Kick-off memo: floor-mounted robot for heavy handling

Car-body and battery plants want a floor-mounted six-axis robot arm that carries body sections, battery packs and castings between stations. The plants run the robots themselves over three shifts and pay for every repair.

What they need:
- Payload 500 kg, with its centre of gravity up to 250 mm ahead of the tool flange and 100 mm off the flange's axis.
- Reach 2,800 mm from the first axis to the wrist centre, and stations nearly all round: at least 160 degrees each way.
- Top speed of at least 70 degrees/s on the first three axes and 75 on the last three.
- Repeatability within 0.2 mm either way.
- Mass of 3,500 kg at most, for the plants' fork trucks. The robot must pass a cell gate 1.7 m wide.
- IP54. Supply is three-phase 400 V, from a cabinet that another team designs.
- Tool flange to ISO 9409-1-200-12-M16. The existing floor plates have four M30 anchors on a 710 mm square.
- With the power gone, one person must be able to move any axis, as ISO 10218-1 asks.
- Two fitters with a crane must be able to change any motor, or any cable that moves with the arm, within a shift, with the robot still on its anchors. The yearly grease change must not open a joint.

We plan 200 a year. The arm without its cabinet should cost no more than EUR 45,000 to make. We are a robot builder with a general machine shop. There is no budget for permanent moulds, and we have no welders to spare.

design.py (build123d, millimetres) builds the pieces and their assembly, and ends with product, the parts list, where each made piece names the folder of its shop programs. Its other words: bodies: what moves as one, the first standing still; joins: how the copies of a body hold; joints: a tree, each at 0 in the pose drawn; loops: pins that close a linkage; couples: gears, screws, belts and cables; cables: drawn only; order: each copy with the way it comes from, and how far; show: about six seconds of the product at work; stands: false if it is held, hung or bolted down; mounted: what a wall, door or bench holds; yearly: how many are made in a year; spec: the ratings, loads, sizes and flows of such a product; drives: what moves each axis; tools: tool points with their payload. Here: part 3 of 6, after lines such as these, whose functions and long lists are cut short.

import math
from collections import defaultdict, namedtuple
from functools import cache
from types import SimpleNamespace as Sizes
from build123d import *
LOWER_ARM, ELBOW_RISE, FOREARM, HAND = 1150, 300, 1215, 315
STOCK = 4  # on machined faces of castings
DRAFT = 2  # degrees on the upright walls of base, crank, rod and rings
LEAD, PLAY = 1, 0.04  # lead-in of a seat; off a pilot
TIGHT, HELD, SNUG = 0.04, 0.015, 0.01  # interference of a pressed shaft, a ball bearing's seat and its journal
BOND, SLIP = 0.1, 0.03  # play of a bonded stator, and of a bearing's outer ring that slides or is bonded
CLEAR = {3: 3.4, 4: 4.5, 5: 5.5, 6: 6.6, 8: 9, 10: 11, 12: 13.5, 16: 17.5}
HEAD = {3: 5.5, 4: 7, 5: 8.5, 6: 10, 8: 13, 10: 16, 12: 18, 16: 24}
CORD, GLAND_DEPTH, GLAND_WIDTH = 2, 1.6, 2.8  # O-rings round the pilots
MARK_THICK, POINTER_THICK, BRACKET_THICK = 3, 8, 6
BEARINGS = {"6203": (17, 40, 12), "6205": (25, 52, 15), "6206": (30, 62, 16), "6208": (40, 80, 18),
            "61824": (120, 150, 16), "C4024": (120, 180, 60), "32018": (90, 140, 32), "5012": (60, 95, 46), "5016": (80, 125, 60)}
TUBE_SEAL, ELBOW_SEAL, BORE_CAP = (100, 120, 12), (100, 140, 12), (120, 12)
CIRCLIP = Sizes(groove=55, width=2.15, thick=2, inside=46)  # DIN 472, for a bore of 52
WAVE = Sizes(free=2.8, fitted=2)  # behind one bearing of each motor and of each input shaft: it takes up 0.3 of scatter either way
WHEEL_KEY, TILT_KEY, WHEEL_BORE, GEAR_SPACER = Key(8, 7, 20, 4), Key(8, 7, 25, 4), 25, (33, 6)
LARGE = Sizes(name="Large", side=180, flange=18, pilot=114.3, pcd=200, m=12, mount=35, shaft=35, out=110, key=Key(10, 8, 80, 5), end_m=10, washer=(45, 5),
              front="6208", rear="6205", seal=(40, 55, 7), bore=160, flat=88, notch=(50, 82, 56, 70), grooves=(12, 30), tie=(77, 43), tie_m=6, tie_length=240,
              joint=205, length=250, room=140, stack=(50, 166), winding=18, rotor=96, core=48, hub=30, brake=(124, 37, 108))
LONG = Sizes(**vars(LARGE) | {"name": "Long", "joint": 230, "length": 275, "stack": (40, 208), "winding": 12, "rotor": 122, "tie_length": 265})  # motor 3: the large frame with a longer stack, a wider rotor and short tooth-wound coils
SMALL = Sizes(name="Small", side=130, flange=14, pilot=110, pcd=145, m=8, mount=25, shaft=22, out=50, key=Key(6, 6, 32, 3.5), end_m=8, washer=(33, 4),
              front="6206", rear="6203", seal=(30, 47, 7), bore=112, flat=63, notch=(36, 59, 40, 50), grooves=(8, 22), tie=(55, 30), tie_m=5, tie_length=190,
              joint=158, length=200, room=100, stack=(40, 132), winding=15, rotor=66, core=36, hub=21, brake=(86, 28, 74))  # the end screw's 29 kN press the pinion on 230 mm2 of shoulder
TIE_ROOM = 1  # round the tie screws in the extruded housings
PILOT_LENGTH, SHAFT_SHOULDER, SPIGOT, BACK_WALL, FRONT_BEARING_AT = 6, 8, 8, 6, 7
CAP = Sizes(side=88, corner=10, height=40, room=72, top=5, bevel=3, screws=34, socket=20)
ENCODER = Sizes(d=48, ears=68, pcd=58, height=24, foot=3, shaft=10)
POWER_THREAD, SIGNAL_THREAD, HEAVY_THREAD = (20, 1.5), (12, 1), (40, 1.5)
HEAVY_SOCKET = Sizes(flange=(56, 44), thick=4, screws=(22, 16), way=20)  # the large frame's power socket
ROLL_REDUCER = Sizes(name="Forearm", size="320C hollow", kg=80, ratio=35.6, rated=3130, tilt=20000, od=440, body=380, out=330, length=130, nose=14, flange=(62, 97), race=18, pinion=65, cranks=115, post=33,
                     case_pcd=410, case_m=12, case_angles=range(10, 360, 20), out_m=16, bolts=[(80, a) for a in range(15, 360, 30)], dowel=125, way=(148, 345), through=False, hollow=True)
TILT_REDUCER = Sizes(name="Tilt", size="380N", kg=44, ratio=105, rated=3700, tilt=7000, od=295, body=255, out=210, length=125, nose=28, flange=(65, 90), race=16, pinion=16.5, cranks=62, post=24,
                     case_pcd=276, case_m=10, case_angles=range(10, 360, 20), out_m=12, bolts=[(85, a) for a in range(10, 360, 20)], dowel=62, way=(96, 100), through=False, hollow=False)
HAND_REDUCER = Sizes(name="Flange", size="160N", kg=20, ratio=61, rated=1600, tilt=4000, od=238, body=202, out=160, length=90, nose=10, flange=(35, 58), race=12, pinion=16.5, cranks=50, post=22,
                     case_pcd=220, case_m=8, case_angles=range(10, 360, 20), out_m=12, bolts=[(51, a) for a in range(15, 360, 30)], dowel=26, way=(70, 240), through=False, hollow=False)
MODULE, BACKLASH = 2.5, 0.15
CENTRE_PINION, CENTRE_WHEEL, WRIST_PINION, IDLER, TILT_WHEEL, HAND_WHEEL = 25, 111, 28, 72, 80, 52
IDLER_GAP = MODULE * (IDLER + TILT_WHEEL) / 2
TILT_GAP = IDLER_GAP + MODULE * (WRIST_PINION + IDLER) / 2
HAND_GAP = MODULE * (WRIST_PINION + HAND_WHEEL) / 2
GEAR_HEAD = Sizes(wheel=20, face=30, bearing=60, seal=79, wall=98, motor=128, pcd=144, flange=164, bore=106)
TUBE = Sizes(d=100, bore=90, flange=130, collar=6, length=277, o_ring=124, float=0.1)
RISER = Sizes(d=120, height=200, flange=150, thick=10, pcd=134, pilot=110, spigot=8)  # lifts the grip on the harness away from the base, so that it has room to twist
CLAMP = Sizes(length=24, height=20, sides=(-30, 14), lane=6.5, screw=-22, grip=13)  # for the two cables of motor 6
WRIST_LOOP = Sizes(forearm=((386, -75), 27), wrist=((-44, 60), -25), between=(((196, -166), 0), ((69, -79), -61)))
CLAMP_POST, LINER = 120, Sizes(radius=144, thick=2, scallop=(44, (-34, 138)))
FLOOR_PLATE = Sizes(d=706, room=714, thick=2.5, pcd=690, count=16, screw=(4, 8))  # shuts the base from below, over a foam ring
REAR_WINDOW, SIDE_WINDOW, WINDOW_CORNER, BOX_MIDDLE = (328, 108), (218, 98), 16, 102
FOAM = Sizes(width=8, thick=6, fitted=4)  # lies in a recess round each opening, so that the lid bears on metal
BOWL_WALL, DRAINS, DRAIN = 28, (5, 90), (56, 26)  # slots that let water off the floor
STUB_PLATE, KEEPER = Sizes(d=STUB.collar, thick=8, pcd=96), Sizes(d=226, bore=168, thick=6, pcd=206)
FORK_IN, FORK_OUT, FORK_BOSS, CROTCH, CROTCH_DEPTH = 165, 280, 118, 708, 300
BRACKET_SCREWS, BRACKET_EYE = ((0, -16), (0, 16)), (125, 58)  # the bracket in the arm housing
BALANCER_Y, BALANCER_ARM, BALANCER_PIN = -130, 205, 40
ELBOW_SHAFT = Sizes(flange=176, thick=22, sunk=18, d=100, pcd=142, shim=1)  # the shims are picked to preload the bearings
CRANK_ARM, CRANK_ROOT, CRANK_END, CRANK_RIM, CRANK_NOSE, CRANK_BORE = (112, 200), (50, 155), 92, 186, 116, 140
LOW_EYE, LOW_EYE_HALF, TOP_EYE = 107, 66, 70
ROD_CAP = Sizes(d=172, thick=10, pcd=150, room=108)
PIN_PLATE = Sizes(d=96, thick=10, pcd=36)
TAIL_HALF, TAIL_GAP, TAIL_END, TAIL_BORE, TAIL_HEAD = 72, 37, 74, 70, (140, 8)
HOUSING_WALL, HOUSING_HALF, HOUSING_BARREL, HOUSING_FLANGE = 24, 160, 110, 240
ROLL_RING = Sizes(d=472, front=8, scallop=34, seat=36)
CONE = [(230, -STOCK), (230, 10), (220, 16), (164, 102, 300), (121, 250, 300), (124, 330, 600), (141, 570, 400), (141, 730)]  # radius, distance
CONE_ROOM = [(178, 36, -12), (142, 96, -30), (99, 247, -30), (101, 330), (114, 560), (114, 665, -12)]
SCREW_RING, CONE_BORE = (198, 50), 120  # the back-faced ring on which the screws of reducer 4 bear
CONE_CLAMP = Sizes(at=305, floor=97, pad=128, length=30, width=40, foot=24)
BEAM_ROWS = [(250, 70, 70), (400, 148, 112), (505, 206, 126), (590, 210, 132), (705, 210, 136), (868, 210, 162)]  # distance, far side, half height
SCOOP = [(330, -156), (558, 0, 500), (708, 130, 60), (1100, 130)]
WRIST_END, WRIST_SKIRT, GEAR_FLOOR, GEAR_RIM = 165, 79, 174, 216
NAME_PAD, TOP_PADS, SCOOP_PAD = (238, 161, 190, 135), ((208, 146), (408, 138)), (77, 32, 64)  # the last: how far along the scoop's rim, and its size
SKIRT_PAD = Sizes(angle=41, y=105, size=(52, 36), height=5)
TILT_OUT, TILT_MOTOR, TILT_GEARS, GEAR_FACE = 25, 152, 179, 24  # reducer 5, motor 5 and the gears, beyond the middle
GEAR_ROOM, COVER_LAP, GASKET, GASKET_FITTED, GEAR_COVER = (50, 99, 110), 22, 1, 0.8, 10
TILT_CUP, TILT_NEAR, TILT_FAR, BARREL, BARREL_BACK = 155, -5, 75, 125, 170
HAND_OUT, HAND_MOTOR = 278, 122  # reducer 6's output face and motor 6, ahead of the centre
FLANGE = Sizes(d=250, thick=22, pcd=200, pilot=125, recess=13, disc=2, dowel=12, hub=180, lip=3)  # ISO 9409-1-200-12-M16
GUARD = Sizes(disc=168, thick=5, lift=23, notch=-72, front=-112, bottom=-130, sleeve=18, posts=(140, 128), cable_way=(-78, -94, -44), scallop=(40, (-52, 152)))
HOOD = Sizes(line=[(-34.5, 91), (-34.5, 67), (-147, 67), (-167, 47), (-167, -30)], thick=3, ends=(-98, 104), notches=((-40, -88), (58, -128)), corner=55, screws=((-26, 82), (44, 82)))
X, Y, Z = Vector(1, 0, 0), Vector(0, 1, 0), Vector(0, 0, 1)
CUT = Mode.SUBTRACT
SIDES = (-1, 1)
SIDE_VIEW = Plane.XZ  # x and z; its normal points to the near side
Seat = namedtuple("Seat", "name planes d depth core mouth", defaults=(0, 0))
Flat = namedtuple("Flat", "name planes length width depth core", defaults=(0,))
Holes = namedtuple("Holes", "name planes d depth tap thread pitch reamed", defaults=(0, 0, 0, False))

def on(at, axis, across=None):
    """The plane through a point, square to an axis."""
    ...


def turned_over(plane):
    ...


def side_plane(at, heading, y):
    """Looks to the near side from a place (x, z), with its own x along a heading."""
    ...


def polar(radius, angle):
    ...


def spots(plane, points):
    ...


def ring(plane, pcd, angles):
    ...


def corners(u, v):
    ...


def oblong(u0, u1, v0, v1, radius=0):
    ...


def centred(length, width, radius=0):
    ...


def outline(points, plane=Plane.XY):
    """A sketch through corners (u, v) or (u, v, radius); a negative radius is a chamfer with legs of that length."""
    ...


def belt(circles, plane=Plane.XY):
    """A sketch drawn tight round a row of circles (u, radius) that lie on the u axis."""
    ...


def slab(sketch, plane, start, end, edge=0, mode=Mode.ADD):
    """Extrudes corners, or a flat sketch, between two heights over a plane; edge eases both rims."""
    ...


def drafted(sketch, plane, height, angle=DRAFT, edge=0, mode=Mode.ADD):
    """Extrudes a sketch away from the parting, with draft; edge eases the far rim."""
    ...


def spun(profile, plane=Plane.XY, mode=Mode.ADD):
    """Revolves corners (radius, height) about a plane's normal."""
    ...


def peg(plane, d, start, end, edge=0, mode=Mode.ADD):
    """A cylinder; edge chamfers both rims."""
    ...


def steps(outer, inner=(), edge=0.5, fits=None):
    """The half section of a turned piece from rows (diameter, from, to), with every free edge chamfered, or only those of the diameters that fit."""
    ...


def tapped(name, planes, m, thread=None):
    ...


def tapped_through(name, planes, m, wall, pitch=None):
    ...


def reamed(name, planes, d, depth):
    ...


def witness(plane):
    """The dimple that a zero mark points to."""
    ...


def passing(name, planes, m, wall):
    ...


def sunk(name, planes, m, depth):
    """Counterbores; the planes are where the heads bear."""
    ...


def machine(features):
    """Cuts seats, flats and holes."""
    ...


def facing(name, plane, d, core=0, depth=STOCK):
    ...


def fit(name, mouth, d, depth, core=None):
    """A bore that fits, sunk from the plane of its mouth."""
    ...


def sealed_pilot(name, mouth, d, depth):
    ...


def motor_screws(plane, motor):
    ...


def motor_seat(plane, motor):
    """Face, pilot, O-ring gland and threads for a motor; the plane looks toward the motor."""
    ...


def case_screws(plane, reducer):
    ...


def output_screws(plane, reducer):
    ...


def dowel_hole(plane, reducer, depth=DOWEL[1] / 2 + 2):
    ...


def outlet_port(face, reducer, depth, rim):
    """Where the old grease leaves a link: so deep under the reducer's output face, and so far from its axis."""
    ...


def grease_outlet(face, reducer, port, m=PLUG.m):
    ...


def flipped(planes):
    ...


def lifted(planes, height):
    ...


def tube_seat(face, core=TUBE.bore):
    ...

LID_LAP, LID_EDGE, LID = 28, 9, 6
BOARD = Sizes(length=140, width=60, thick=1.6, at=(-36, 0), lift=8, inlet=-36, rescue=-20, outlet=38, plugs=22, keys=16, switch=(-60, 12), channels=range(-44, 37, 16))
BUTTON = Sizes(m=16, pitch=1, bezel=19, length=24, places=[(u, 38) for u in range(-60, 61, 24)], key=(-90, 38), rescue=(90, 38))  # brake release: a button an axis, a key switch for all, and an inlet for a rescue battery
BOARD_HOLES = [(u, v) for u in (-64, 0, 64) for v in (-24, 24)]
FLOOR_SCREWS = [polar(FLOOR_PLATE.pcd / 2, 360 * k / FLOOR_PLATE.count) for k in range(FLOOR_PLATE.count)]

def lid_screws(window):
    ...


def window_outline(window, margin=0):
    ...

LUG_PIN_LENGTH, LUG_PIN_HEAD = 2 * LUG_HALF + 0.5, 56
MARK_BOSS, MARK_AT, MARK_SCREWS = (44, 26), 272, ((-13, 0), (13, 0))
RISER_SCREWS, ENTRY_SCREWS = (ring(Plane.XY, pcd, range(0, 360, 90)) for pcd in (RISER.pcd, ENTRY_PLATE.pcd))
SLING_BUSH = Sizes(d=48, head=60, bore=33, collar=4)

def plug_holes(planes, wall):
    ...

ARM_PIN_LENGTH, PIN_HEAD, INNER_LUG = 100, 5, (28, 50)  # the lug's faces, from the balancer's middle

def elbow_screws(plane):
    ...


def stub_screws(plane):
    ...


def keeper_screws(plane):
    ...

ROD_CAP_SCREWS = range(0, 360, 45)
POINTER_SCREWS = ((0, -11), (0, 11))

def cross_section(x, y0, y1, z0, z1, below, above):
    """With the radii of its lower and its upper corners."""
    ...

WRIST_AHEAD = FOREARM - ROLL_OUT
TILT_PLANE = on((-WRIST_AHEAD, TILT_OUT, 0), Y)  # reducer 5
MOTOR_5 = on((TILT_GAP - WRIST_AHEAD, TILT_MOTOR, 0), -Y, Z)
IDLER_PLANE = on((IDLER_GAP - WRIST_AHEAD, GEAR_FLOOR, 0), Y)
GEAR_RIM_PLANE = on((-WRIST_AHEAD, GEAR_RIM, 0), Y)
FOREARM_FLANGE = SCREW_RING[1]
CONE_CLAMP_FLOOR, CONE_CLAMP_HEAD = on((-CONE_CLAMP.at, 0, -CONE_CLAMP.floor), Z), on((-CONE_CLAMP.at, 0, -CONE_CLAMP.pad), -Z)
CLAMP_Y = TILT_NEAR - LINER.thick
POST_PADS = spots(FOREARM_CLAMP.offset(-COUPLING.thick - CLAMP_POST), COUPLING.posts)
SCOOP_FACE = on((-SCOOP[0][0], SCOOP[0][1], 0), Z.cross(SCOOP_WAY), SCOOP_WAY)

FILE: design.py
FOREARM_OUTLET = outlet_port(on((0, 0, 0), X), ROLL_REDUCER, 21, CONE[0][0] - 5)
IDLER_PIN = Sizes(spigot=20, depth=20, collar=32)


def gear_room(margin=0):
    return belt([(u, r + margin) for u, r in zip((0, IDLER_GAP, TILT_GAP), GEAR_ROOM[::-1])])


def gear_cover_screws():
    path = gear_room(COVER_LAP / 2).outer_wire()
    return [tuple(path.position_at(k / 14))[:2] for k in range(14)]


@cache
def forearm_casting():
    ahead, end = on((0, 0, 0), -X), on(-X * WRIST_AHEAD, Y)
    middle, out, length, height = NAME_PAD
    with BuildPart() as part:
        spun([(0, CONE[0][1]), *CONE, (0, CONE[-1][1])], ahead)
        loft([outline([(-10, -half), (far, -half, 16), (far, half, 16), (-10, half)], on(-X * h, X)) for h, far, half in BEAM_ROWS], ruled=True)
        slab([*[(-p[0], *p[1:]) for p in SCOOP], (-SCOOP[-1][0], -300), (-SCOOP[0][0], -300)], Plane.XY, -200, 200, mode=CUT)
        peg(end, 2 * WRIST_END, WRIST_SKIRT, BEAM_ROWS[-1][1] + 1, 4)
        way = X.rotate(Axis.Y, -SKIRT_PAD.angle)
        slab(centred(*SKIRT_PAD.size, SKIRT_PAD.size[1] / 2 - 1), on(end.offset(SKIRT_PAD.y).origin + way * WRIST_END, way, Y.cross(way)), -10, SKIRT_PAD.height, 3)
        slab(gear_room(COVER_LAP), end, GEAR_RIM - 20, GEAR_RIM + STOCK)
        slab(oblong(-middle - length / 2, -middle + length / 2, -height / 2, height / 2, 62), SIDE_VIEW, 60, out, -4)
        for h, top in TOP_PADS:  # pads for the user's hose clamps
            slab(oblong(-h - 15, -h + 15, -55, 55, 14), Plane.XY, top - 30, top, 3)
        spun([(0, CONE_ROOM[0][1]), *CONE_ROOM, (0, CONE_ROOM[-1][1])], ahead, CUT)
        loft([cross_section(-h, 0, far - 26, 22 - half, half - 22, -9, -9) for h, far, half in BEAM_ROWS[:2] + [(485, 196, 122)]], ruled=True, mode=CUT)
        slab(oblong(-middle - length / 2 + 24, -middle + length / 2 - 24, 24 - height / 2, height / 2 - 24, 40), SIDE_VIEW, 40, out - 22, -5, mode=CUT)
        slab(oblong(-TILT_GAP + WRIST_AHEAD - 100, -TILT_GAP + WRIST_AHEAD + 90, -92, 92, 24), on((0, 0, 0), -Y, -X), -TILT_MOTOR + STOCK, 100, mode=CUT)
        slab(centred(*SCOOP_PAD[1:], SCOOP_PAD[1] / 2 - 1), spots(SCOOP_FACE, [(SCOOP_PAD[0], 0)])[0], -4, 5, 2)
        peg(ahead, SCREW_RING[0], 20, FOREARM_FLANGE + STOCK, 2)
        peg(ahead, CONE_BORE, -10, 60, mode=CUT)
        slab(centred(CONE_CLAMP.length + 6, CONE_CLAMP.foot + 6, 6), CONE_CLAMP_FLOOR, -14, 0)
        peg(CONE_CLAMP_HEAD, 30, -14, 0, 2)
        peg(FOREARM_OUTLET, 24, -26, 0)
        for plane in POST_PADS:
            peg(plane, 24, -56, 0, 2)
        slab(gear_room(), end, GEAR_FLOOR, GEAR_RIM + 10, mode=CUT)
        peg(IDLER_PLANE, 50, -5, STOCK)
        for plane in ring(end, 150, (90, 270)):  # grease ways from the gears to reducer 5
            peg(plane, 30, TILT_OUT + TILT_REDUCER.length, GEAR_FLOOR + 1, mode=CUT)
        seat, wall, room, pilot = TILT_OUT + TILT_REDUCER.flange[1], TILT_OUT + TILT_REDUCER.length + 4, TILT_REDUCER.od / 2 + 2 - STOCK, TILT_REDUCER.body / 2 - STOCK
        spun([(0, 60), (room, 60), (room, seat - STOCK), (pilot, seat - STOCK), (pilot, wall), (48, wall), (45, wall - 2), (22, wall - 2), (22, 200), (0, 200)], end, CUT)
        peg(MOTOR_5, SMALL.pilot - 2 * STOCK, -GEAR_FLOOR + TILT_MOTOR - 6, 10, mode=CUT)
    return part.part


def forearm_cuts():
    back, near = on((0, 0, 0), X), turned_over(TILT_PLANE)
    seat, wall, (_, race, width) = near.offset(-TILT_REDUCER.flange[1]), near.offset(-TILT_REDUCER.length - 4), BEARINGS["6205"]
    room, skirt = TILT_REDUCER.od + 4, TILT_OUT + TILT_REDUCER.flange[1] - WRIST_SKIRT
    return [Seat("Reducer 4 face", [back], ROLL_REDUCER.out, STOCK + 0.5, CONE_BORE, STOCK), tube_seat(back, CONE_BORE), dowel_hole(back, ROLL_REDUCER), *grease_outlet(back, ROLL_REDUCER, FOREARM_OUTLET),
            facing("Screw ring", on(-X * FOREARM_FLANGE, -X), SCREW_RING[0] + 4, CONE_BORE), passing("Reducer 4 screws", output_screws(back, ROLL_REDUCER), 16, FOREARM_FLANGE),
            Seat("Skirt", [seat.offset(STOCK)], room, skirt - STOCK + 0.5, room - 2 * STOCK), Seat("Reducer 5 seat", [seat], room, STOCK, TILT_REDUCER.body - 2 * STOCK),
            *sealed_pilot("Reducer 5 pilot", seat, TILT_REDUCER.body, TILT_REDUCER.length - TILT_REDUCER.flange[1] + 2),
            facing("Bearing boss", wall, 98, 44, 2), fit("Input bearing seat", wall, race + SLIP, width + WAVE.fitted, 44), tapped("Reducer 5 screws", case_screws(seat, TILT_REDUCER), 10),
            *motor_seat(MOTOR_5, SMALL), Flat("Cover face", spots(GEAR_RIM_PLANE, [(128, 0)]), 550, 290, STOCK + 0.5),
            facing("Idler boss", IDLER_PLANE.offset(1), 54, depth=STOCK - 1), fit("Idler pin bore", IDLER_PLANE.offset(1), IDLER_PIN.spigot, IDLER_PIN.depth + 2, 0),
            tapped("Cover screws", spots(GEAR_RIM_PLANE, gear_cover_screws()), 6), witness(on((-1, -CONE[0][0], 0), -Y)), witness(on((-WRIST_AHEAD, WRIST_SKIRT + 10, WRIST_END), Z)),
            tapped("Post threads", POST_PADS, 6, 14),
            passing("Clamp screw", [CONE_CLAMP_HEAD], 8, CONE_CLAMP.pad - CONE_CLAMP.floor),
            tapped("Hose clamp threads", [on((-h, y, top), Z) for h, top in TOP_PADS for y in (-38, 38)], 8, 12)]


def make_forearm():
    with BuildPart() as part:
        add(forearm_casting())
        machine(forearm_cuts())
    return part.part


# ================================================================ Tilt housing
HAND_PLANE = on(-X * HAND_OUT, X)  # reducer 6
MOTOR_6 = on((-HAND_MOTOR, -HAND_GAP, 0), X)
HAND_WALL = 145
GUARD_POSTS = ring(on(Y * TILT_NEAR, -Y), 2 * GUARD.posts[0], (GUARD.posts[1], -GUARD.posts[1]))
GUARD_FACE = on(Y * (TILT_NEAR - GUARD.lift - GUARD.thick), -Y)
TILT_HEADS = flipped(lifted(output_screws(on(Y * TILT_OUT, Y), TILT_REDUCER), -17))
TILT_CLAMP = side_plane(*WRIST_LOOP.wrist, CLAMP_Y)
TILT_OUTLET = outlet_port(on(Y * TILT_OUT, Y), TILT_REDUCER, 12, TILT_CUP)
TILT_PLUGS = [on((-157, -50, side * 90), Z * side) for side in SIDES]

@cache
def tilt_housing_casting():
    along_y, ahead = on((0, 0, 0), Y), on((0, 0, 0), -X)
    face, back = HAND_OUT - HAND_REDUCER.flange[1], HAND_OUT - HAND_REDUCER.length
    with BuildPart() as part:
        peg(along_y, 2 * TILT_CUP, TILT_NEAR, TILT_FAR, 4)
        spun([(0, BARREL_BACK), (BARREL - 14, BARREL_BACK), (BARREL, BARREL_BACK + 16), (BARREL, face + STOCK), (0, face + STOCK)], ahead)
        slab(belt([(-HAND_GAP, 62), (-16, TILT_FAR + 16)]), on((0, 0, 0), X), -back, -HAND_MOTOR - 4, -5)
        peg(MOTOR_6, 60, -76, -10, 4)
        for plane in TILT_PLUGS:
            peg(plane, 28, -14, 2, 2)
        slab(centred(SMALL.side + 4, SMALL.side + 4, 10), MOTOR_6, -20, STOCK)
        peg(ahead, 76, HAND_MOTOR - 4, HAND_WALL, 4)
        cup, pilot = TILT_REDUCER.body / 2 + 3.5, TILT_REDUCER.out / 2 - STOCK
        spun([(0, TILT_OUT + STOCK), (pilot, TILT_OUT + STOCK), (pilot, TILT_OUT + 10), (cup - 14, TILT_OUT + 10), (cup, TILT_OUT + 24), (cup, 100), (0, 100)], along_y, CUT)
        peg(along_y, 90, -20, 40, mode=CUT)
        peg(ahead, HAND_REDUCER.body - 2 * STOCK, back - 3, face + 10, mode=CUT)
        slab(belt([(-HAND_GAP, 45), (0, 70)]), on((0, 0, 0), X), -HAND_WALL - 33, -HAND_WALL - 2, mode=CUT)
        peg(ahead, 142, HAND_WALL + 32, back, mode=CUT)
        peg(MOTOR_6, 42, -68, -20, mode=CUT)
        peg(MOTOR_6, SMALL.pilot - 2 * STOCK, -30, 10, mode=CUT)
    return part.part


def tilt_housing_cuts():
    face, wall, (_, race, width) = turned_over(HAND_PLANE.offset(HAND_REDUCER.flange[1])), on(-X * HAND_WALL, -X), BEARINGS["6205"]
    return [fit("Reducer 5 pilot", on(Y * (TILT_OUT + 10), Y), TILT_REDUCER.out, 10, 90), sunk("Reducer 5 screw seats", TILT_HEADS, 12, 13.5), passing("Reducer 5 screws", lifted(TILT_HEADS, 13), 12, 30),
            facing("Barrel face", face, 2 * BARREL + 4, HAND_REDUCER.body - 2 * STOCK), *sealed_pilot("Reducer 6 pilot", face, HAND_REDUCER.body, HAND_REDUCER.length - HAND_REDUCER.flange[1] + 2),
            facing("Bearing boss", wall, 70, depth=2), fit("Input bearing seat", wall, race + SLIP, width + WAVE.fitted, 0),
            tapped("Reducer 6 screws", case_screws(face, HAND_REDUCER), 8), *motor_seat(MOTOR_6, SMALL), tapped("Guard screws", GUARD_POSTS, 8, 15),
            Seat("Plug seats", TILT_PLUGS, 22, 2.5), plug_holes(TILT_PLUGS, 37), dowel_hole(on(Y * TILT_OUT, Y), TILT_REDUCER, TILT_OUT - TILT_NEAR + 3),
            tapped("Clamp screw", spots(TILT_CLAMP.offset(-LINER.thick), [(0, CLAMP.screw)]), 6), witness(on((0, TILT_FAR - 10, TILT_CUP), Z)), *grease_outlet(on(Y * TILT_OUT, Y), TILT_REDUCER, TILT_OUTLET)]


def make_tilt_housing():
    with BuildPart() as part:
        add(tilt_housing_casting())
        machine(tilt_housing_cuts())
    return part.part


# ================================================================ Turned pieces: each has a half section, which the lathe program follows
def turned_piece(profile, cuts=()):
    with BuildPart() as part:
        spun(profile)
        machine(cuts)
    return part.part


def end_threads(z, way, pcd, m, count):
    return tapped("End threads", ring(on(Z * z, Z * way), pcd, range(0, 360, 360 // count)), m)


def roll_ring_profile():
    start, end = ROLL_REDUCER.flange
    return steps([(ROLL_RING.d, ROLL_RING.front, end - 2)], [(ROLL_REDUCER.body, ROLL_RING.front, start), (ROLL_REDUCER.od + 2, start, end - 2)], LEAD)


ROLL_RING_HEADS = flipped(case_screws(Plane.XY.offset(ROLL_RING.seat), ROLL_REDUCER))


@cache
def roll_ring_casting():
    """Clamps reducer 4 to the arm housing; z = 0 is the reducer's output face."""
    (start, end), out, bore, skirt = ROLL_REDUCER.flange, ROLL_RING.d / 2, ROLL_REDUCER.body / 2 - STOCK, ROLL_REDUCER.od / 2 - 3
    front, bolt = ROLL_RING.front - STOCK, ROLL_REDUCER.case_pcd / 2
    with BuildPart() as part:
        spun([(bore + 1.5, front), (out + 2, front), (out + STOCK, start + STOCK), (out + 3, end + 2), (skirt + 1, end + 2), (skirt, start + STOCK), (bore - 0.5, start + STOCK)])
        for angle in ROLL_REDUCER.case_angles:
            floor = Plane(Rot(0, 0, angle) * on(Z * (ROLL_RING.seat - 2), -Z).location)
            drafted([(bolt - 9.5, -10, 8), (out + 12, -ROLL_RING.scallop * 0.7, 4), (out + 12, ROLL_RING.scallop * 0.7, 4), (bolt - 9.5, 10, 8)], floor, 40, -DRAFT, mode=CUT)
    return part.part


def roll_ring_cuts():
    return [passing("Case screws", lifted(ROLL_RING_HEADS, 2), 12, 32), Seat("Screw seats", ROLL_RING_HEADS, HEAD[12] + 1, 2.5)]


def make_roll_ring():
    with BuildPart() as part:
        add(roll_ring_casting())
        spun(roll_ring_profile(), mode=Mode.INTERSECT)
        machine(roll_ring_cuts())
    return part.part


FLANGE_BACK = HAND - HAND_OUT  # from the tool face to reducer 6
WRIST_RING_FRONT = FLANGE.thick - FLANGE_BACK + 2
WRIST_RING_HEADS = flipped(case_screws(Plane.XY.offset(-3), HAND_REDUCER))


def wrist_ring_profile():
    (start, end), nose = HAND_REDUCER.flange, HAND_REDUCER.nose
    return steps([(2 * BARREL - 8, WRIST_RING_FRONT, 18), (2 * BARREL, 18, end - 1)],
                 [(FLANGE.hub + 2, WRIST_RING_FRONT, nose - 2), (HAND_REDUCER.body, nose - 2, start), (HAND_REDUCER.od + 1, start, end - 1)], LEAD)


def wrist_ring_cuts():
    depth = -3 - WRIST_RING_FRONT
    return [passing("Case screws", lifted(WRIST_RING_HEADS, depth), 8, HAND_REDUCER.flange[0] - WRIST_RING_FRONT), sunk("Screw seats", WRIST_RING_HEADS, 8, depth),
            witness(on((0, BARREL - 4, WRIST_RING_FRONT + 5), Y))]


def make_wrist_ring():
    return turned_piece(wrist_ring_profile(), wrist_ring_cuts())


FLANGE_HEADS = flipped(output_screws(Plane.XY.offset(FLANGE.recess + 13), HAND_REDUCER))
FLANGE_OUTLET = outlet_port(Plane.XY.offset(FLANGE_BACK), HAND_REDUCER, FLANGE_BACK - FLANGE.thick / 2, FLANGE.d / 2)


def tool_flange_profile():
    """z = 0 is the tool face, to ISO 9409-1."""
    top, out, hub, pilot, seat = FLANGE_BACK + FLANGE.lip, FLANGE.d / 2, FLANGE.hub / 2, FLANGE.pilot / 2, HAND_REDUCER.out / 2
    return [(0, FLANGE.recess), (pilot, FLANGE.recess), (pilot, LEAD), (pilot + LEAD, 0), (out - LEAD, 0), (out, LEAD), (out, FLANGE.thick - LEAD), (out - LEAD, FLANGE.thick), (hub, FLANGE.thick),
            (hub, top - LEAD), (hub - LEAD, top), (seat + 0.5, top), (seat, top - 0.5), (seat, FLANGE_BACK), (0, FLANGE_BACK)]


def tool_flange_cuts():
    face = on((0, 0, 0), -Z)
    return [tapped_through("Tool screws", ring(face, FLANGE.pcd, range(15, 360, 30)), 16, FLANGE.thick), reamed("Dowel hole", ring(face, FLANGE.pcd, [0]), FLANGE.dowel, FLANGE.thick + 3),
            passing("Carrier screws", lifted(FLANGE_HEADS, 13), 12, FLANGE_BACK - FLANGE.recess), sunk("Screw seats", FLANGE_HEADS, 12, 13), tapped("Disc screw", [face.offset(-FLANGE.recess)], 4),
            dowel_hole(face.offset(-FLANGE.recess), HAND_REDUCER, FLANGE_BACK - FLANGE.recess + 3), witness(on((0, FLANGE.d / 2, FLANGE.thick - 5), Y)),
            *grease_outlet(Plane.XY.offset(FLANGE_BACK), HAND_REDUCER, FLANGE_OUTLET)]


def make_tool_flange():
    return turned_piece(tool_flange_profile(), tool_flange_cuts())


ELBOW_SEAT = FORK_OUT - ELBOW_SHAFT.sunk
ELBOW_BEARING = HOUSING_HALF - ELBOW_SEAL[2] - 2 - ELBOW_SEAT  # the bearing's outer face, from the shaft's flange
ELBOW_HEADS = elbow_screws(Plane.XY.offset(ELBOW_SHAFT.thick - 13))


def elbow_shaft_profile():
    """The journal slides in its cone, so that the shaft comes out alone when a shim is changed."""
    journal, _, width = BEARINGS["32018"]
    return steps([(journal - SNUG, ELBOW_BEARING - width, ELBOW_BEARING), (ELBOW_SHAFT.d - 2 * PLAY, ELBOW_BEARING, 0), (ELBOW_SHAFT.flange, 0, ELBOW_SHAFT.thick)], edge=LEAD)


def elbow_shaft_cuts():
    return [passing("Flange screws", lifted(ELBOW_HEADS, 13), 12, ELBOW_SHAFT.thick), sunk("Screw seats", ELBOW_HEADS, 12, 13),
            tapped_through("Jacking threads", ring(Plane.XY.offset(ELBOW_SHAFT.thick), ELBOW_SHAFT.pcd, (22.5, 202.5)), 10, ELBOW_SHAFT.thick)]


def make_elbow_shaft():
    return turned_piece(elbow_shaft_profile(), elbow_shaft_cuts())


def crank_pin_profile():
    """z = 0 is the robot's middle plane."""
    d, _, width = BEARINGS["5016"]
    return steps([(d - SNUG, 1 - width / 2, width / 2), (d + 12, width / 2, CRANK_ARM[0]), (d + 2 * TIGHT, CRANK_ARM[0], CRANK_ARM[1] + STOCK - 1)], edge=LEAD)


def crank_pin_cuts():
    return [end_threads(1 - BEARINGS["5016"][2] / 2, -1, PIN_PLATE.pcd, 10, 3), end_threads(CRANK_ARM[1] + STOCK - 1, 1, PIN_PLATE.pcd, 10, 3)]


def make_crank_pin():
    return turned_piece(crank_pin_profile(), crank_pin_cuts())


def tail_pin_profile():
    (d, _, width), (head, thick) = BEARINGS["5012"], TAIL_HEAD
    return steps([(head, -TAIL_HALF - thick, -TAIL_HALF), (TAIL_BORE - PLAY, -TAIL_HALF, -width / 2), (d - SNUG, -width / 2, TAIL_HALF - 1)], edge=LEAD)


def tail_pin_cuts():
    return [end_threads(TAIL_HALF - 1, 1, PIN_PLATE.pcd, 10, 3)]


def make_tail_pin():
    return turned_piece(tail_pin_profile(), tail_pin_cuts())


def tail_sleeve_profile():
    d, _, width = BEARINGS["5012"]
    return steps([(TAIL_BORE - PLAY, width / 2, TAIL_HALF)], [(d + PLAY, width / 2, TAIL_HALF)])


def make_tail_sleeve():
    return turned_piece(tail_sleeve_profile())


ROD_CAP_HEADS = ring(Plane.XY.offset(4), ROD_CAP.pcd, ROD_CAP_SCREWS)


def rod_cap_profile():
    _, race, width = BEARINGS["5016"]
    spigot, room, rim, tip = (race - 3 * PLAY) / 2, ROD_CAP.room / 2, ROD_CAP.d / 2, width / 2 - LOW_EYE_HALF
    return [(0, tip + 24), (room, tip + 24), (room, tip + 0.5), (room + 0.5, tip), (spigot - LEAD, tip), (spigot, tip + LEAD), (spigot, 0), (rim - 0.5, 0), (rim, 0.5), (rim, ROD_CAP.thick - 2), (rim - 2, ROD_CAP.thick), (0, ROD_CAP.thick)]


def rod_cap_cuts():
    return [passing("Cap screws", lifted(ROD_CAP_HEADS, 6), 6, ROD_CAP.thick), sunk("Screw seats", ROD_CAP_HEADS, 6, 6)]


def make_rod_cap():
    return turned_piece(rod_cap_profile(), rod_cap_cuts())


def balancer_pin_profile(length):
    return steps([(BALANCER_PIN + 1.5 * TIGHT, -length, 0), (LUG_PIN_HEAD, 0, PIN_HEAD)], edge=LEAD)


def balancer_pin_cuts(length):
    return [tapped("End thread", [on(-Z * length, -Z)], 10, 18), tapped("Puller thread", [Plane.XY.offset(PIN_HEAD)], 12, 18)]


def make_lug_pin():
    return turned_piece(balancer_pin_profile(LUG_PIN_LENGTH), balancer_pin_cuts(LUG_PIN_LENGTH))


def make_arm_pin():
    return turned_piece(balancer_pin_profile(ARM_PIN_LENGTH), balancer_pin_cuts(ARM_PIN_LENGTH))


def sling_bush_profile():
    return steps([(SLING_BUSH.d + 2 * TIGHT, 2 - BOWL_WALL, 0), (SLING_BUSH.head, 0, SLING_BUSH.collar)], [(SLING_BUSH.bore, 2 - BOWL_WALL, SLING_BUSH.collar)], LEAD)


def make_sling_bush():
    return turned_piece(sling_bush_profile())


def cable_tube_profile():
    """The step in the collar takes an O-ring, which seals against the reducer."""
    end = TUBE.length - TUBE.collar
    return steps([(TUBE.flange + 2 * TIGHT, -TUBE.collar, -GLAND_DEPTH), (TUBE.o_ring, -GLAND_DEPTH, -TUBE.float), (TUBE.d, -TUBE.float, end)], [(TUBE.bore, -TUBE.collar, end)], LEAD)


def make_cable_tube():
    return turned_piece(cable_tube_profile())


def harness_riser_profile():
    return steps([(RISER.pilot - 2 * PLAY, -RISER.spigot, 0), (RISER.flange, 0, RISER.thick), (RISER.d, RISER.thick, RISER.height)], [(TUBE.bore, -RISER.spigot, RISER.height)], LEAD)


def harness_riser_cuts():
    return [passing("Flange screws", flipped(RISER_SCREWS), 5, RISER.thick), tapped("Entry plate screws", lifted(ENTRY_SCREWS, RISER.height), 5, 12)]


def make_harness_riser():
    return turned_piece(harness_riser_profile(), harness_riser_cuts())


IDLER_BEARING = 9  # above the floor of the gear room


def idler_pin_profile():
    d, _, width = BEARINGS["6205"]
    return steps([(IDLER_PIN.spigot + TIGHT, 1 - IDLER_PIN.depth, 1), (IDLER_PIN.collar, 1, IDLER_BEARING), (d, IDLER_BEARING, IDLER_BEARING + width - 0.5)])


def idler_pin_cuts():
    return [tapped("End thread", [Plane.XY.offset(IDLER_BEARING + BEARINGS["6205"][2] - 0.5)], 8, 15)]


def make_idler_pin():
    return turned_piece(idler_pin_profile(), idler_pin_cuts())


def gear_spacer_profile():
    d, length = GEAR_SPACER
    return steps([(d, 0, length)], [(WHEEL_BORE + 0.1, 0, length)], 0.3)


def make_gear_spacer():
    return turned_piece(gear_spacer_profile())


# ================================================================ Gears
Gear = namedtuple("Gear", "teeth start end outer inner key cuts groove", defaults=(None, (), None))


def tip_diameter(teeth):
    return MODULE * (teeth + 2)


def gear_teeth(teeth):
    """Involute teeth of 20 degrees, the first on +x."""
    pitch, tip = MODULE * teeth / 2, tip_diameter(teeth) / 2 + 0.5
    base, root = pitch * math.cos(math.radians(20)), pitch - 1.3 * MODULE
    involute = lambda r: math.tan(a := math.acos(min(base / r, 1))) - a
    half = lambda r: math.degrees((math.pi * MODULE / 2 - BACKLASH) / (2 * pitch) + involute(pitch) - involute(r))
    low = max(base, root + 0.3 * MODULE)
    foot = half(low) + math.degrees(0.25 * MODULE / root)
    edges = []
    for k in range(teeth):
        at = lambda r, angle: polar(r, k * 360 / teeth + angle)
        for side in SIDES:
            edges += [Edge.make_line(at(root, side * foot), at(low, side * half(low))), Edge.make_three_point_arc(*(at(r, side * half(r)) for r in (low, (low + tip) / 2, tip)))]
        edges += [Edge.make_line(at(tip, -half(tip)), at(tip, half(tip))), Edge.make_line(at(root, foot), at(root, 360 / teeth - foot))]
    return Face(Wire(edges))


def keyway_top(gear):
    return gear.inner[0][0] / 2 + gear.key.height - gear.key.sunk + 0.3


def gear_piece(gear):
    with BuildPart() as part:
        spun(steps(gear.outer, gear.inner))
        slab(Face(Wire.make_circle(tip_diameter(gear.teeth)), [gear_teeth(gear.teeth).outer_wire()]), Plane.XY, gear.start, gear.end, mode=CUT)
        if gear.key:
            slab(oblong(0, keyway_top(gear), -gear.key.width / 2, gear.key.width / 2), Plane.XY, gear.outer[0][1], gear.outer[-1][2], mode=CUT)
        if gear.groove:
            peg(Plane.XY, *gear.groove, mode=CUT)
        machine(gear.cuts)
    return part.part


def pinion(teeth, motor, face, hub):
    """Stands on the motor's shaft, 1 beyond its end, so that the end washer clamps it."""
    start, end = -motor.out - 1, -SHAFT_SHOULDER
    return Gear(teeth, start, start + face, [(tip_diameter(teeth), start, start + face), (hub, start + face, end)], [(motor.shaft, start, end)], motor.key)


WHEEL_HEADS = ring(Plane.XY.offset(GEAR_HEAD.wheel + GEAR_HEAD.face), GEAR_HEAD.pcd, range(0, 360, 45))
TILT_FACE = TILT_GEARS - TILT_OUT  # the gears of axis 5, from reducer 5's output face
TILT_BEARING = TILT_REDUCER.length + 4
HAND_BEARING = HAND_OUT - HAND_WALL
HAND_FACE = HAND_BEARING - GEAR_SPACER[1] - (GEAR_FACE - 2)


def centre_wheel():
    start, end, (journal, _, width) = GEAR_HEAD.wheel - 3, GEAR_HEAD.wheel + GEAR_HEAD.face, BEARINGS["61824"]
    top = GEAR_HEAD.bearing + width
    return Gear(CENTRE_WHEEL, start, end, [(tip_diameter(CENTRE_WHEEL), start, end), (journal + 6, end, GEAR_HEAD.bearing), (journal + SNUG, GEAR_HEAD.bearing, top)],
                [(GEAR_HEAD.flange, start, GEAR_HEAD.wheel), (GEAR_HEAD.bore, GEAR_HEAD.wheel, top)],
                cuts=[passing("Sleeve screws", WHEEL_HEADS, 8, GEAR_HEAD.face), Holes("Lightening holes", ring(Plane.XY.offset(end), 216, range(15, 360, 30)), 25, end - start + 1)])


def idler():
    start, end, (_, race, width) = TILT_GEARS - GEAR_FLOOR, TILT_GEARS - GEAR_FLOOR + GEAR_FACE, BEARINGS["6205"]
    return Gear(IDLER, start, end, [(tip_diameter(IDLER), start, end)], [(race - 8, start, IDLER_BEARING), (race - HELD, IDLER_BEARING, end)],
                cuts=[Holes("Lightening holes", ring(Plane.XY.offset(end), 116, range(0, 360, 45)), 25, GEAR_FACE + 1)],
                groove=(CIRCLIP.groove, IDLER_BEARING + width, IDLER_BEARING + width + CIRCLIP.width))


def tilt_wheel():
    hub, end = TILT_BEARING + BEARINGS["6205"][2] + GEAR_SPACER[1], TILT_FACE + GEAR_FACE
    return Gear(TILT_WHEEL, TILT_FACE, end, [(46, hub, TILT_FACE), (tip_diameter(TILT_WHEEL), TILT_FACE, end)], [(WHEEL_BORE + PLAY, hub, end)], TILT_KEY,
                [Holes("Lightening holes", ring(Plane.XY.offset(end), 124, range(0, 360, 45)), 25, GEAR_FACE + 1)])


def hand_wheel():
    end = HAND_BEARING - GEAR_SPACER[1]
    return Gear(HAND_WHEEL, HAND_FACE, end, [(tip_diameter(HAND_WHEEL), HAND_FACE, end)], [(WHEEL_BORE + PLAY, HAND_FACE, end)], WHEEL_KEY)


def centre_pinion():
    return pinion(CENTRE_PINION, LARGE, GEAR_HEAD.face + 6, 54)


def wrist_pinion():
    return pinion(WRIST_PINION, SMALL, GEAR_FACE, 40)


def make_centre_pinion():
    return gear_piece(centre_pinion())


def make_centre_wheel():
    return gear_piece(centre_wheel())


def make_wrist_pinion():
    return gear_piece(wrist_pinion())


def make_idler():
    return gear_piece(idler())


def make_tilt_wheel():
    return gear_piece(tilt_wheel())


def make_hand_wheel():
    return gear_piece(hand_wheel())


# ================================================================ Servo motors
def motor_outline(motor, grooved=False):
    """A square with notched corners, where the mounting screws pass."""
    flat, (a, b, c, d) = motor.flat, motor.notch
    grooves = [p for v in motor.grooves for p in ((flat, v - 2), (flat - 2, v - 1), (flat - 2, v + 1), (flat, v + 2))] if grooved else []
    eighth = [*grooves, (flat, a, 3), (b, c, 3), (d, c, 12)]
    quarter = [*eighth, *[(p[1], p[0], *p[2:]) for p in eighth[::-1]]]
    points = [(p[0] * i - p[1] * j, p[0] * j + p[1] * i, *p[2:]) for i, j in ((1, 0), (0, 1), (-1, 0), (0, -1)) for p in quarter]
    return [p[:2] for p in points] if grooved else points


def tie_screws(motor, z, way=1):
    return spots(on(Z * z, Z * way), corners(*motor.tie))


def brake_floor(motor):
    return motor.length - BACK_WALL - BEARINGS[motor.rear][2]


def brake_screws(motor, z):
    return ring(on(Z * z, -Z), motor.brake[2], range(30, 360, 60))


def encoder_screws(z):
    return ring(Plane.XY.offset(z), ENCODER.pcd, (0, 180))


def cap_screws(z):
    return spots(Plane.XY.offset(z), corners(CAP.screws, CAP.screws))


def power_port(motor):
    return on((0, -motor.flat, brake_floor(motor) - 11), -Y)


def heavy_port(motor):
    """The middle of the rear shield's flat, where the large frame has its socket."""
    return on((0, -motor.flat, (motor.joint + motor.length) / 2), -Y)


def power_port_cuts(motor):
    wall = motor.flat - motor.room / 2 + 1
    if motor is SMALL:
        return [tapped_through("Power socket", [power_port(motor)], POWER_THREAD[0], wall, POWER_THREAD[1])]
    return [Holes("Way for the leads", [power_port(motor)], HEAVY_SOCKET.way, wall + 1), tapped("Socket screws", spots(heavy_port(motor), corners(*HEAVY_SOCKET.screws)), 4, 10)]


SIGNAL_PORT = on((0, -CAP.side / 2, CAP.socket), -Y)


def front_shield_profile(motor):
    (d, race, width), (_, seal, thick), top = BEARINGS[motor.front], motor.seal, motor.flange + SPIGOT
    return steps([(motor.pilot - 2 * PLAY, -PILOT_LENGTH, 0), (1.5 * motor.side, 0, motor.flange), (motor.bore - 2 * PLAY, motor.flange, top)],
                 [(seal, -PILOT_LENGTH, thick - PILOT_LENGTH), (d + 6, thick - PILOT_LENGTH, FRONT_BEARING_AT - 3), (race - 10, FRONT_BEARING_AT - 3, FRONT_BEARING_AT), (race + SLIP, FRONT_BEARING_AT, top)])


def front_shield_cuts(motor):
    return [passing("Mounting holes", motor_screws(Plane.XY.offset(motor.flange), motor), motor.m, motor.flange), tapped_through("Tie screws", tie_screws(motor, motor.flange), motor.tie_m, motor.flange)]


def front_shield(motor):
    with BuildPart() as part:
        slab(centred(motor.side, motor.side, 10), Plane.XY, -PILOT_LENGTH, motor.flange + SPIGOT)
        spun(front_shield_profile(motor), mode=Mode.INTERSECT)
        machine(front_shield_cuts(motor))
    return part.part


def motor_housing_profile(motor):
    return steps([(2 * motor.side, motor.flange, motor.joint)], [(motor.bore, motor.flange, motor.joint)])


def motor_housing(motor):
    with BuildPart() as part:
        slab(motor_outline(motor, grooved=True), Plane.XY, motor.flange, motor.joint)
        spun(motor_housing_profile(motor), mode=Mode.INTERSECT)
        machine([Holes("Tie screws", tie_screws(motor, motor.joint), motor.tie_m + TIE_ROOM, motor.joint)])
    return part.part


def rear_shield_profile(motor):
    """The bearing slides in its seat, where a wave washer preloads it."""
    (_, race, width), start, floor = BEARINGS[motor.rear], motor.joint - SPIGOT, brake_floor(motor)
    seat = floor + width + WAVE.fitted
    return steps([(motor.bore - 2 * PLAY, start, motor.joint), (1.5 * motor.side, motor.joint, motor.length)], [(motor.room, start, floor), (race + SLIP, floor, seat), (race - 10, seat, motor.length)])


def rear_shield_cuts(motor):
    back, m = motor.length, motor.tie_m
    return [passing("Tie screws", tie_screws(motor, back), m, back - motor.joint), sunk("Tie screw seats", tie_screws(motor, back - m - 1), m, m + 1), tapped("Encoder screws", encoder_screws(back), 3, 7),
            tapped("Cap screws", cap_screws(back), 4, 9), tapped("Brake screws", brake_screws(motor, brake_floor(motor)), 5), *power_port_cuts(motor)]


def rear_shield(motor):
    with BuildPart() as part:
        slab(motor_outline(motor), Plane.XY, motor.joint - SPIGOT, motor.length)
        spun(rear_shield_profile(motor), mode=Mode.INTERSECT)
        machine(rear_shield_cuts(motor))
    return part.part


def motor_shaft_profile(motor):
    (front, _, wide), (rear, _, narrow), (start, end), floor = BEARINGS[motor.front], BEARINGS[motor.rear], motor.stack, brake_floor(motor)
    hub = floor + 1 - motor.brake[1]
    return steps([(motor.shaft - SNUG, -motor.out, -SHAFT_SHOULDER), (front + SNUG, -SHAFT_SHOULDER, FRONT_BEARING_AT + wide), (motor.core, FRONT_BEARING_AT + wide, start - 8), (motor.core + 6, start - 8, start),
                  (motor.core + 1.5 * TIGHT, start, end), (motor.hub + 6, end, hub), (motor.hub + TIGHT, hub, floor), (rear + SNUG, floor, floor + narrow), (ENCODER.shaft - PLAY, floor + narrow, motor.length + ENCODER.height - 5)])


def shaft_key(motor):
    return on((motor.shaft / 2 - motor.key.sunk, 0, -(motor.out + SHAFT_SHOULDER) / 2), X, Z)


def shaft_end(motor):
    return tapped("End thread", [on(-Z * motor.out, -Z)], motor.end_m)


def keyseat(key, plane):
    slab(centred(key.length, key.width - SNUG, (key.width - SNUG) / 2), plane, 0, key.height, mode=CUT)


def motor_shaft(motor):
    with BuildPart() as part:
        spun(motor_shaft_profile(motor))
        keyseat(motor.key, shaft_key(motor))
        machine([shaft_end(motor)])
    return part.part


def make_large_front_shield():
    return front_shield(LARGE)


def make_small_front_shield():
    return front_shield(SMALL)


def make_large_motor_housing():
    return motor_housing(LARGE)


def make_long_motor_housing():
    return motor_housing(LONG)


def make_small_motor_housing():
    return motor_housing(SMALL)


def make_large_rear_shield():
    return rear_shield(LARGE)


def make_small_rear_shield():
    return rear_shield(SMALL)


def make_large_motor_shaft():
    return motor_shaft(LARGE)


def make_long_motor_shaft():
    return motor_shaft(LONG)


def make_small_motor_shaft():
    return motor_shaft(SMALL)


CAP_GRIP = CAP.height - 7


def encoder_cap_cuts():
    return [Seat("Encoder room", [on(Z * (CAP.height - CAP.top), -Z)], CAP.room, CAP.height - CAP.top), passing("Cap screws", cap_screws(CAP.height), 4, CAP.height), sunk("Screw seats", cap_screws(CAP_GRIP), 4, 7),
            tapped_through("Signal socket", [SIGNAL_PORT], SIGNAL_THREAD[0], (CAP.side - CAP.room) / 2 + 1, SIGNAL_THREAD[1])]


def make_encoder_cap():
    with BuildPart() as part:
        slab(centred(CAP.side, CAP.side, CAP.corner), Plane.XY, 0, CAP.height)
        chamfer(part.faces().sort_by(Axis.Z)[-1].edges(), CAP.bevel)
        machine(encoder_cap_cuts())
    return part.part


# ================================================================ Pieces cut from sheet
SOCKET = Sizes(length=140, width=43, height=26, cutout=(112, 35), screws=(65, 16), foot=5, at=106, latch=52)  # heavy connector for the signals, size 24 B
POWER_SOCKET = Sizes(length=165, width=90, height=26, cutout=(120, 82), screws=(74, 35), foot=5, at=-48, latch=60)  # size 48 B
CABLE_GLAND = Sizes(thread=POWER_THREAD, stub=9, corners=27, body=20, nut=(26, 42), length=54, places=[(-150, v) for v in (-36, 0, 36)])  # plugged until the user leads hoses or cables in
MARK = [(-22, -13, 3), (22, -13, 3), (22, 12, 3), (5, 28, 2), (-5, 28, 2), (-22, 12, 3)]
POINTER = [(16, -22, 4), (16, 22, 4), (-12, 22, 4), (-22, 13, 4), (-84, 13, 20), (-134, 42, 4), (-134, -42, 4), (-84, -13, 20), (-22, -13, 4), (-12, -22, 4)]


def pierced(face, holes=(), windows=()):
    """A flat outline with round holes (d, places) and windows."""
    rounds = [Wire.make_circle(d / 2, Plane((u, v, 0))) for d, places in holes for u, v in places]
    return Face(face.outer_wire(), [*rounds, *(window.outer_wire() for window in windows)])


def sheet_piece(flat, thickness, cuts=(), tick=None):
    with BuildPart() as part:
        slab(flat, Plane.XY, 0, thickness)
        machine(cuts)
        if tick:
            (u0, v0), (u1, v1) = tick
            slab(oblong(u0 - 0.1, u1 + 0.1, v0 - 0.1, v1 + 0.1), Plane.XY, thickness - 0.3, thickness, mode=CUT)
    return part.part


def lid_flat(window, windows=()):
    return pierced(outline(centred(window[0] + 2 * LID_LAP, window[1] + 2 * LID_LAP, 10)), [(CLEAR[6], lid_screws(window))], windows)


def connector_plate_flat():
    return lid_flat(REAR_WINDOW, [outline(centred(*socket.cutout, 3)).moved(Pos(socket.at, 0)) for socket in (POWER_SOCKET, SOCKET)])


def socket_screws(plane):
    return spots(plane, [(socket.at + u, v) for socket in (POWER_SOCKET, SOCKET) for u, v in corners(*socket.screws)])


EARTH_AT = (44, -40)


def connector_plate_cuts():
    return [tapped_through("Socket screws", socket_screws(Plane.XY.offset(LID)), 4, LID), tapped_through("Earth screw", spots(Plane.XY.offset(LID), [EARTH_AT]), 6, LID),
            tapped_through("Cable glands", spots(Plane.XY.offset(LID), CABLE_GLAND.places), CABLE_GLAND.thread[0], LID, CABLE_GLAND.thread[1])]


def make_connector_plate():
    return sheet_piece(connector_plate_flat(), LID, connector_plate_cuts())


def service_lid_cuts():
    return [tapped_through("Brake buttons", spots(Plane.XY.offset(LID), [*BUTTON.places, BUTTON.key]), BUTTON.m, LID, BUTTON.pitch),
            tapped_through("Rescue socket", spots(Plane.XY.offset(LID), [BUTTON.rescue]), SIGNAL_THREAD[0], LID, SIGNAL_THREAD[1])]


def make_service_lid():
    return sheet_piece(lid_flat(SIDE_WINDOW), LID, service_lid_cuts())


def gasket_edges(window):
    return window_outline(window, FOAM.width - 1), window_outline(window)


def lid_gasket(window):
    outside, inside = map(outline, gasket_edges(window))
    return sheet_piece(pierced(outside, windows=[inside]), FOAM.thick)


def make_connector_gasket():
    return lid_gasket(REAR_WINDOW)


def make_service_gasket():
    return lid_gasket(SIDE_WINDOW)


def elbow_shim_flat():
    return pierced(Face(Wire.make_circle(ELBOW_SHAFT.flange / 2)), [(ELBOW_SHAFT.d + 1, [(0, 0)]), (CLEAR[12], [tuple(plane.origin)[:2] for plane in ELBOW_HEADS])])


def make_elbow_shim():
    return sheet_piece(elbow_shim_flat(), ELBOW_SHAFT.shim)


def floor_plate_flat():
    return pierced(Face(Wire.make_circle(FLOOR_PLATE.d / 2)), [(CLEAR[4], FLOOR_SCREWS)])


def make_floor_plate():
    return sheet_piece(floor_plate_flat(), FLOOR_PLATE.thick)


def gear_gasket_flat():
    return pierced(gear_room(COVER_LAP), [(CLEAR[6], gear_cover_screws())], [gear_room()])


GEAR_PLUGS = spots(Plane.XY.offset(GEAR_COVER), [(100, 80), (250, -55)])


def gear_cover_cuts():
    return [passing("Screws", spots(Plane.XY.offset(GEAR_COVER), gear_cover_screws()), 6, GEAR_COVER), plug_holes(GEAR_PLUGS, GEAR_COVER)]


def make_gear_cover():
    return sheet_piece(gear_room(COVER_LAP), GEAR_COVER, gear_cover_cuts())


def make_gear_gasket():
    return sheet_piece(gear_gasket_flat(), GASKET)


def pin_plate_flat():
    return pierced(Face(Wire.make_circle(PIN_PLATE.d / 2)), [(CLEAR[10], [polar(PIN_PLATE.pcd / 2, angle) for angle in (0, 120, 240)])])

def make_pin_plate():
    return sheet_piece(pin_plate_flat(), PIN_PLATE.thick)


def stub_plate_flat():
    return pierced(Face(Wire.make_circle(STUB_PLATE.d / 2)), [(CLEAR[8], [tuple(plane.origin)[:2] for plane in stub_screws(Plane.XY)])])


def make_stub_plate():
    return sheet_piece(stub_plate_flat(), STUB_PLATE.thick)


def bearing_keeper_flat():
    return pierced(Face(Wire.make_circle(KEEPER.d / 2)), [(KEEPER.bore, [(0, 0)]), (CLEAR[6], [tuple(plane.origin)[:2] for plane in keeper_screws(Plane.XY)])])


def make_bearing_keeper():
    return sheet_piece(bearing_keeper_flat(), KEEPER.thick)


def washer_flat(d, m):
    return pierced(Face(Wire.make_circle(d / 2)), [(CLEAR[m], [(0, 0)])])


def make_large_end_washer():
    return sheet_piece(washer_flat(LARGE.washer[0], LARGE.end_m), LARGE.washer[1])


def make_small_end_washer():
    return sheet_piece(washer_flat(SMALL.washer[0], SMALL.end_m), SMALL.washer[1])


def make_lug_washer():
    return sheet_piece(washer_flat(LUG_PIN_HEAD, 10), PIN_HEAD)


def make_flange_disc():
    return sheet_piece(washer_flat(FLANGE.pilot - 1, 4), FLANGE.disc)


MARK_TICK, POINTER_TICK = ((0, 10), (0, 26)), ((-132, 0), (-100, 0))


def zero_mark_flat():
    return pierced(outline(MARK), [(CLEAR[5], MARK_SCREWS)])


def make_zero_mark():
    return sheet_piece(zero_mark_flat(), MARK_THICK, tick=MARK_TICK)


def roll_pointer_flat():
    return pierced(outline(POINTER), [(CLEAR[6], POINTER_SCREWS)])


def make_roll_pointer():
    return sheet_piece(roll_pointer_flat(), POINTER_THICK, tick=POINTER_TICK)


def harness_bracket_flat():
    reach, eye = BRACKET_EYE
    return pierced(outline([(-14, -30, 6), (reach + 44, -38, 30), (reach + 44, 38, 30), (-14, 30, 6)]), [(CLEAR[8], BRACKET_SCREWS), (eye, [(reach, 0)])])


def make_harness_bracket():
    return sheet_piece(harness_bracket_flat(), BRACKET_THICK)


def make_brake_board():
    return sheet_piece(pierced(outline(centred(BOARD.length, BOARD.width, 3)), [(3.2, BOARD_HOLES)]), BOARD.thick)


# ================================================================ Guard of motor 6: a disc over its cable loop, and a hood
GUARD_HOLES = [polar(GUARD.posts[0], side * GUARD.posts[1]) for side in SIDES]


def cut_disc(radius, scallop, at):
    return Face(Wire.make_circle(radius)) - outline(oblong(-200, GUARD.front, -200, 200)) - Face(Wire.make_circle(scallop, Plane((*at, 0))))


def guard_disc_flat():
    disc = cut_disc(GUARD.disc, *GUARD.scallop) - outline(oblong(15, 200, -200, GUARD.notch, 12)) - outline(oblong(-200, *GUARD.cable_way, 12))
    disc -= outline(oblong(-200, 200, -200, GUARD.bottom))
    return pierced(disc.face(), [(CLEAR[8], GUARD_HOLES)])


def cable_liner_flat():
    """Lies on the tilt housing over its screw seats, so that the cable loop slides on plastic."""
    notches = [Face(Wire.make_circle(GUARD.sleeve / 2 + 0.5, Plane((u, v, 0)))) for u, v in GUARD_HOLES]
    screw = TILT_CLAMP.from_local_coords((0, CLAMP.screw, 0))
    return pierced((cut_disc(LINER.radius, *LINER.scallop) - notches).face(), [(CLEAR[6], [(screw.X, screw.Z)])])


def make_cable_liner():
    return sheet_piece(cable_liner_flat(), LINER.thick)


def guard_disc_cuts():
    return [tapped_through("Hood screws", spots(Plane.XY.offset(GUARD.thick), HOOD.screws), 5, GUARD.thick)]


def make_guard_disc():
    return sheet_piece(guard_disc_flat(), GUARD.thick, guard_disc_cuts())


def bent_strip(line, thickness, radius):
    """The corners of a bent sheet's section, from its middle line and inside radius."""
    points, sides = [Vector(*p) for p in line], {1: [], -1: []}
    ways = [(b - a).normalized() for a, b in zip(points, points[1:])]
    for point, into, out in zip(points, ways[:1] + ways, ways + ways[-1:]):
        turn = into.cross(out).Z
        for side, corners_ in sides.items():
            corner = point + Z.cross(into + out) * (side * thickness / 2 / (1 + into.dot(out)))
            corners_.append((corner.X, corner.Y, 0 if abs(turn) < 1e-6 else radius if turn * side > 0 else radius + thickness))
    return sides[1] + sides[-1][::-1]


def hood_outline(top, hem):
    """Seen from above, drawn on to an end beyond the bends at each side."""
    (front, back), ((x0, y0), (x1, y1)) = HOOD.ends, HOOD.notches
    return [(x0, top, 5), (x0, y0, 10), (front, y0, 5), (front, hem, 5), (back, hem, HOOD.corner), (back, y1, 5), (x1, y1, 10), (x1, top, 5)]


def make_motor_hood():
    (front, back), ((x0, _), (x1, _)), hem, top = HOOD.ends, HOOD.notches, HOOD.line[-1][1], HOOD.line[0][1]
    shoulder = HOOD.line[1][1] + 3 * HOOD.thick
    with BuildPart() as part:
        slab(bent_strip(HOOD.line, HOOD.thick, HOOD.thick), on((0, 0, 0), X), front, back)
        slab(hood_outline(0, -300), Plane.XY, hem, top, mode=Mode.INTERSECT)
        slab([(x0, top, 5), (x0, shoulder), (front, shoulder), (front, hem, 5), (back, hem, HOOD.corner), (back, shoulder), (x1, shoulder), (x1, top, 5)], SIDE_VIEW, 0, 200, mode=Mode.INTERSECT)
        machine([passing("Screws", spots(GUARD_FACE.offset(HOOD.thick), HOOD.screws), 5, HOOD.thick)])
    return part.part
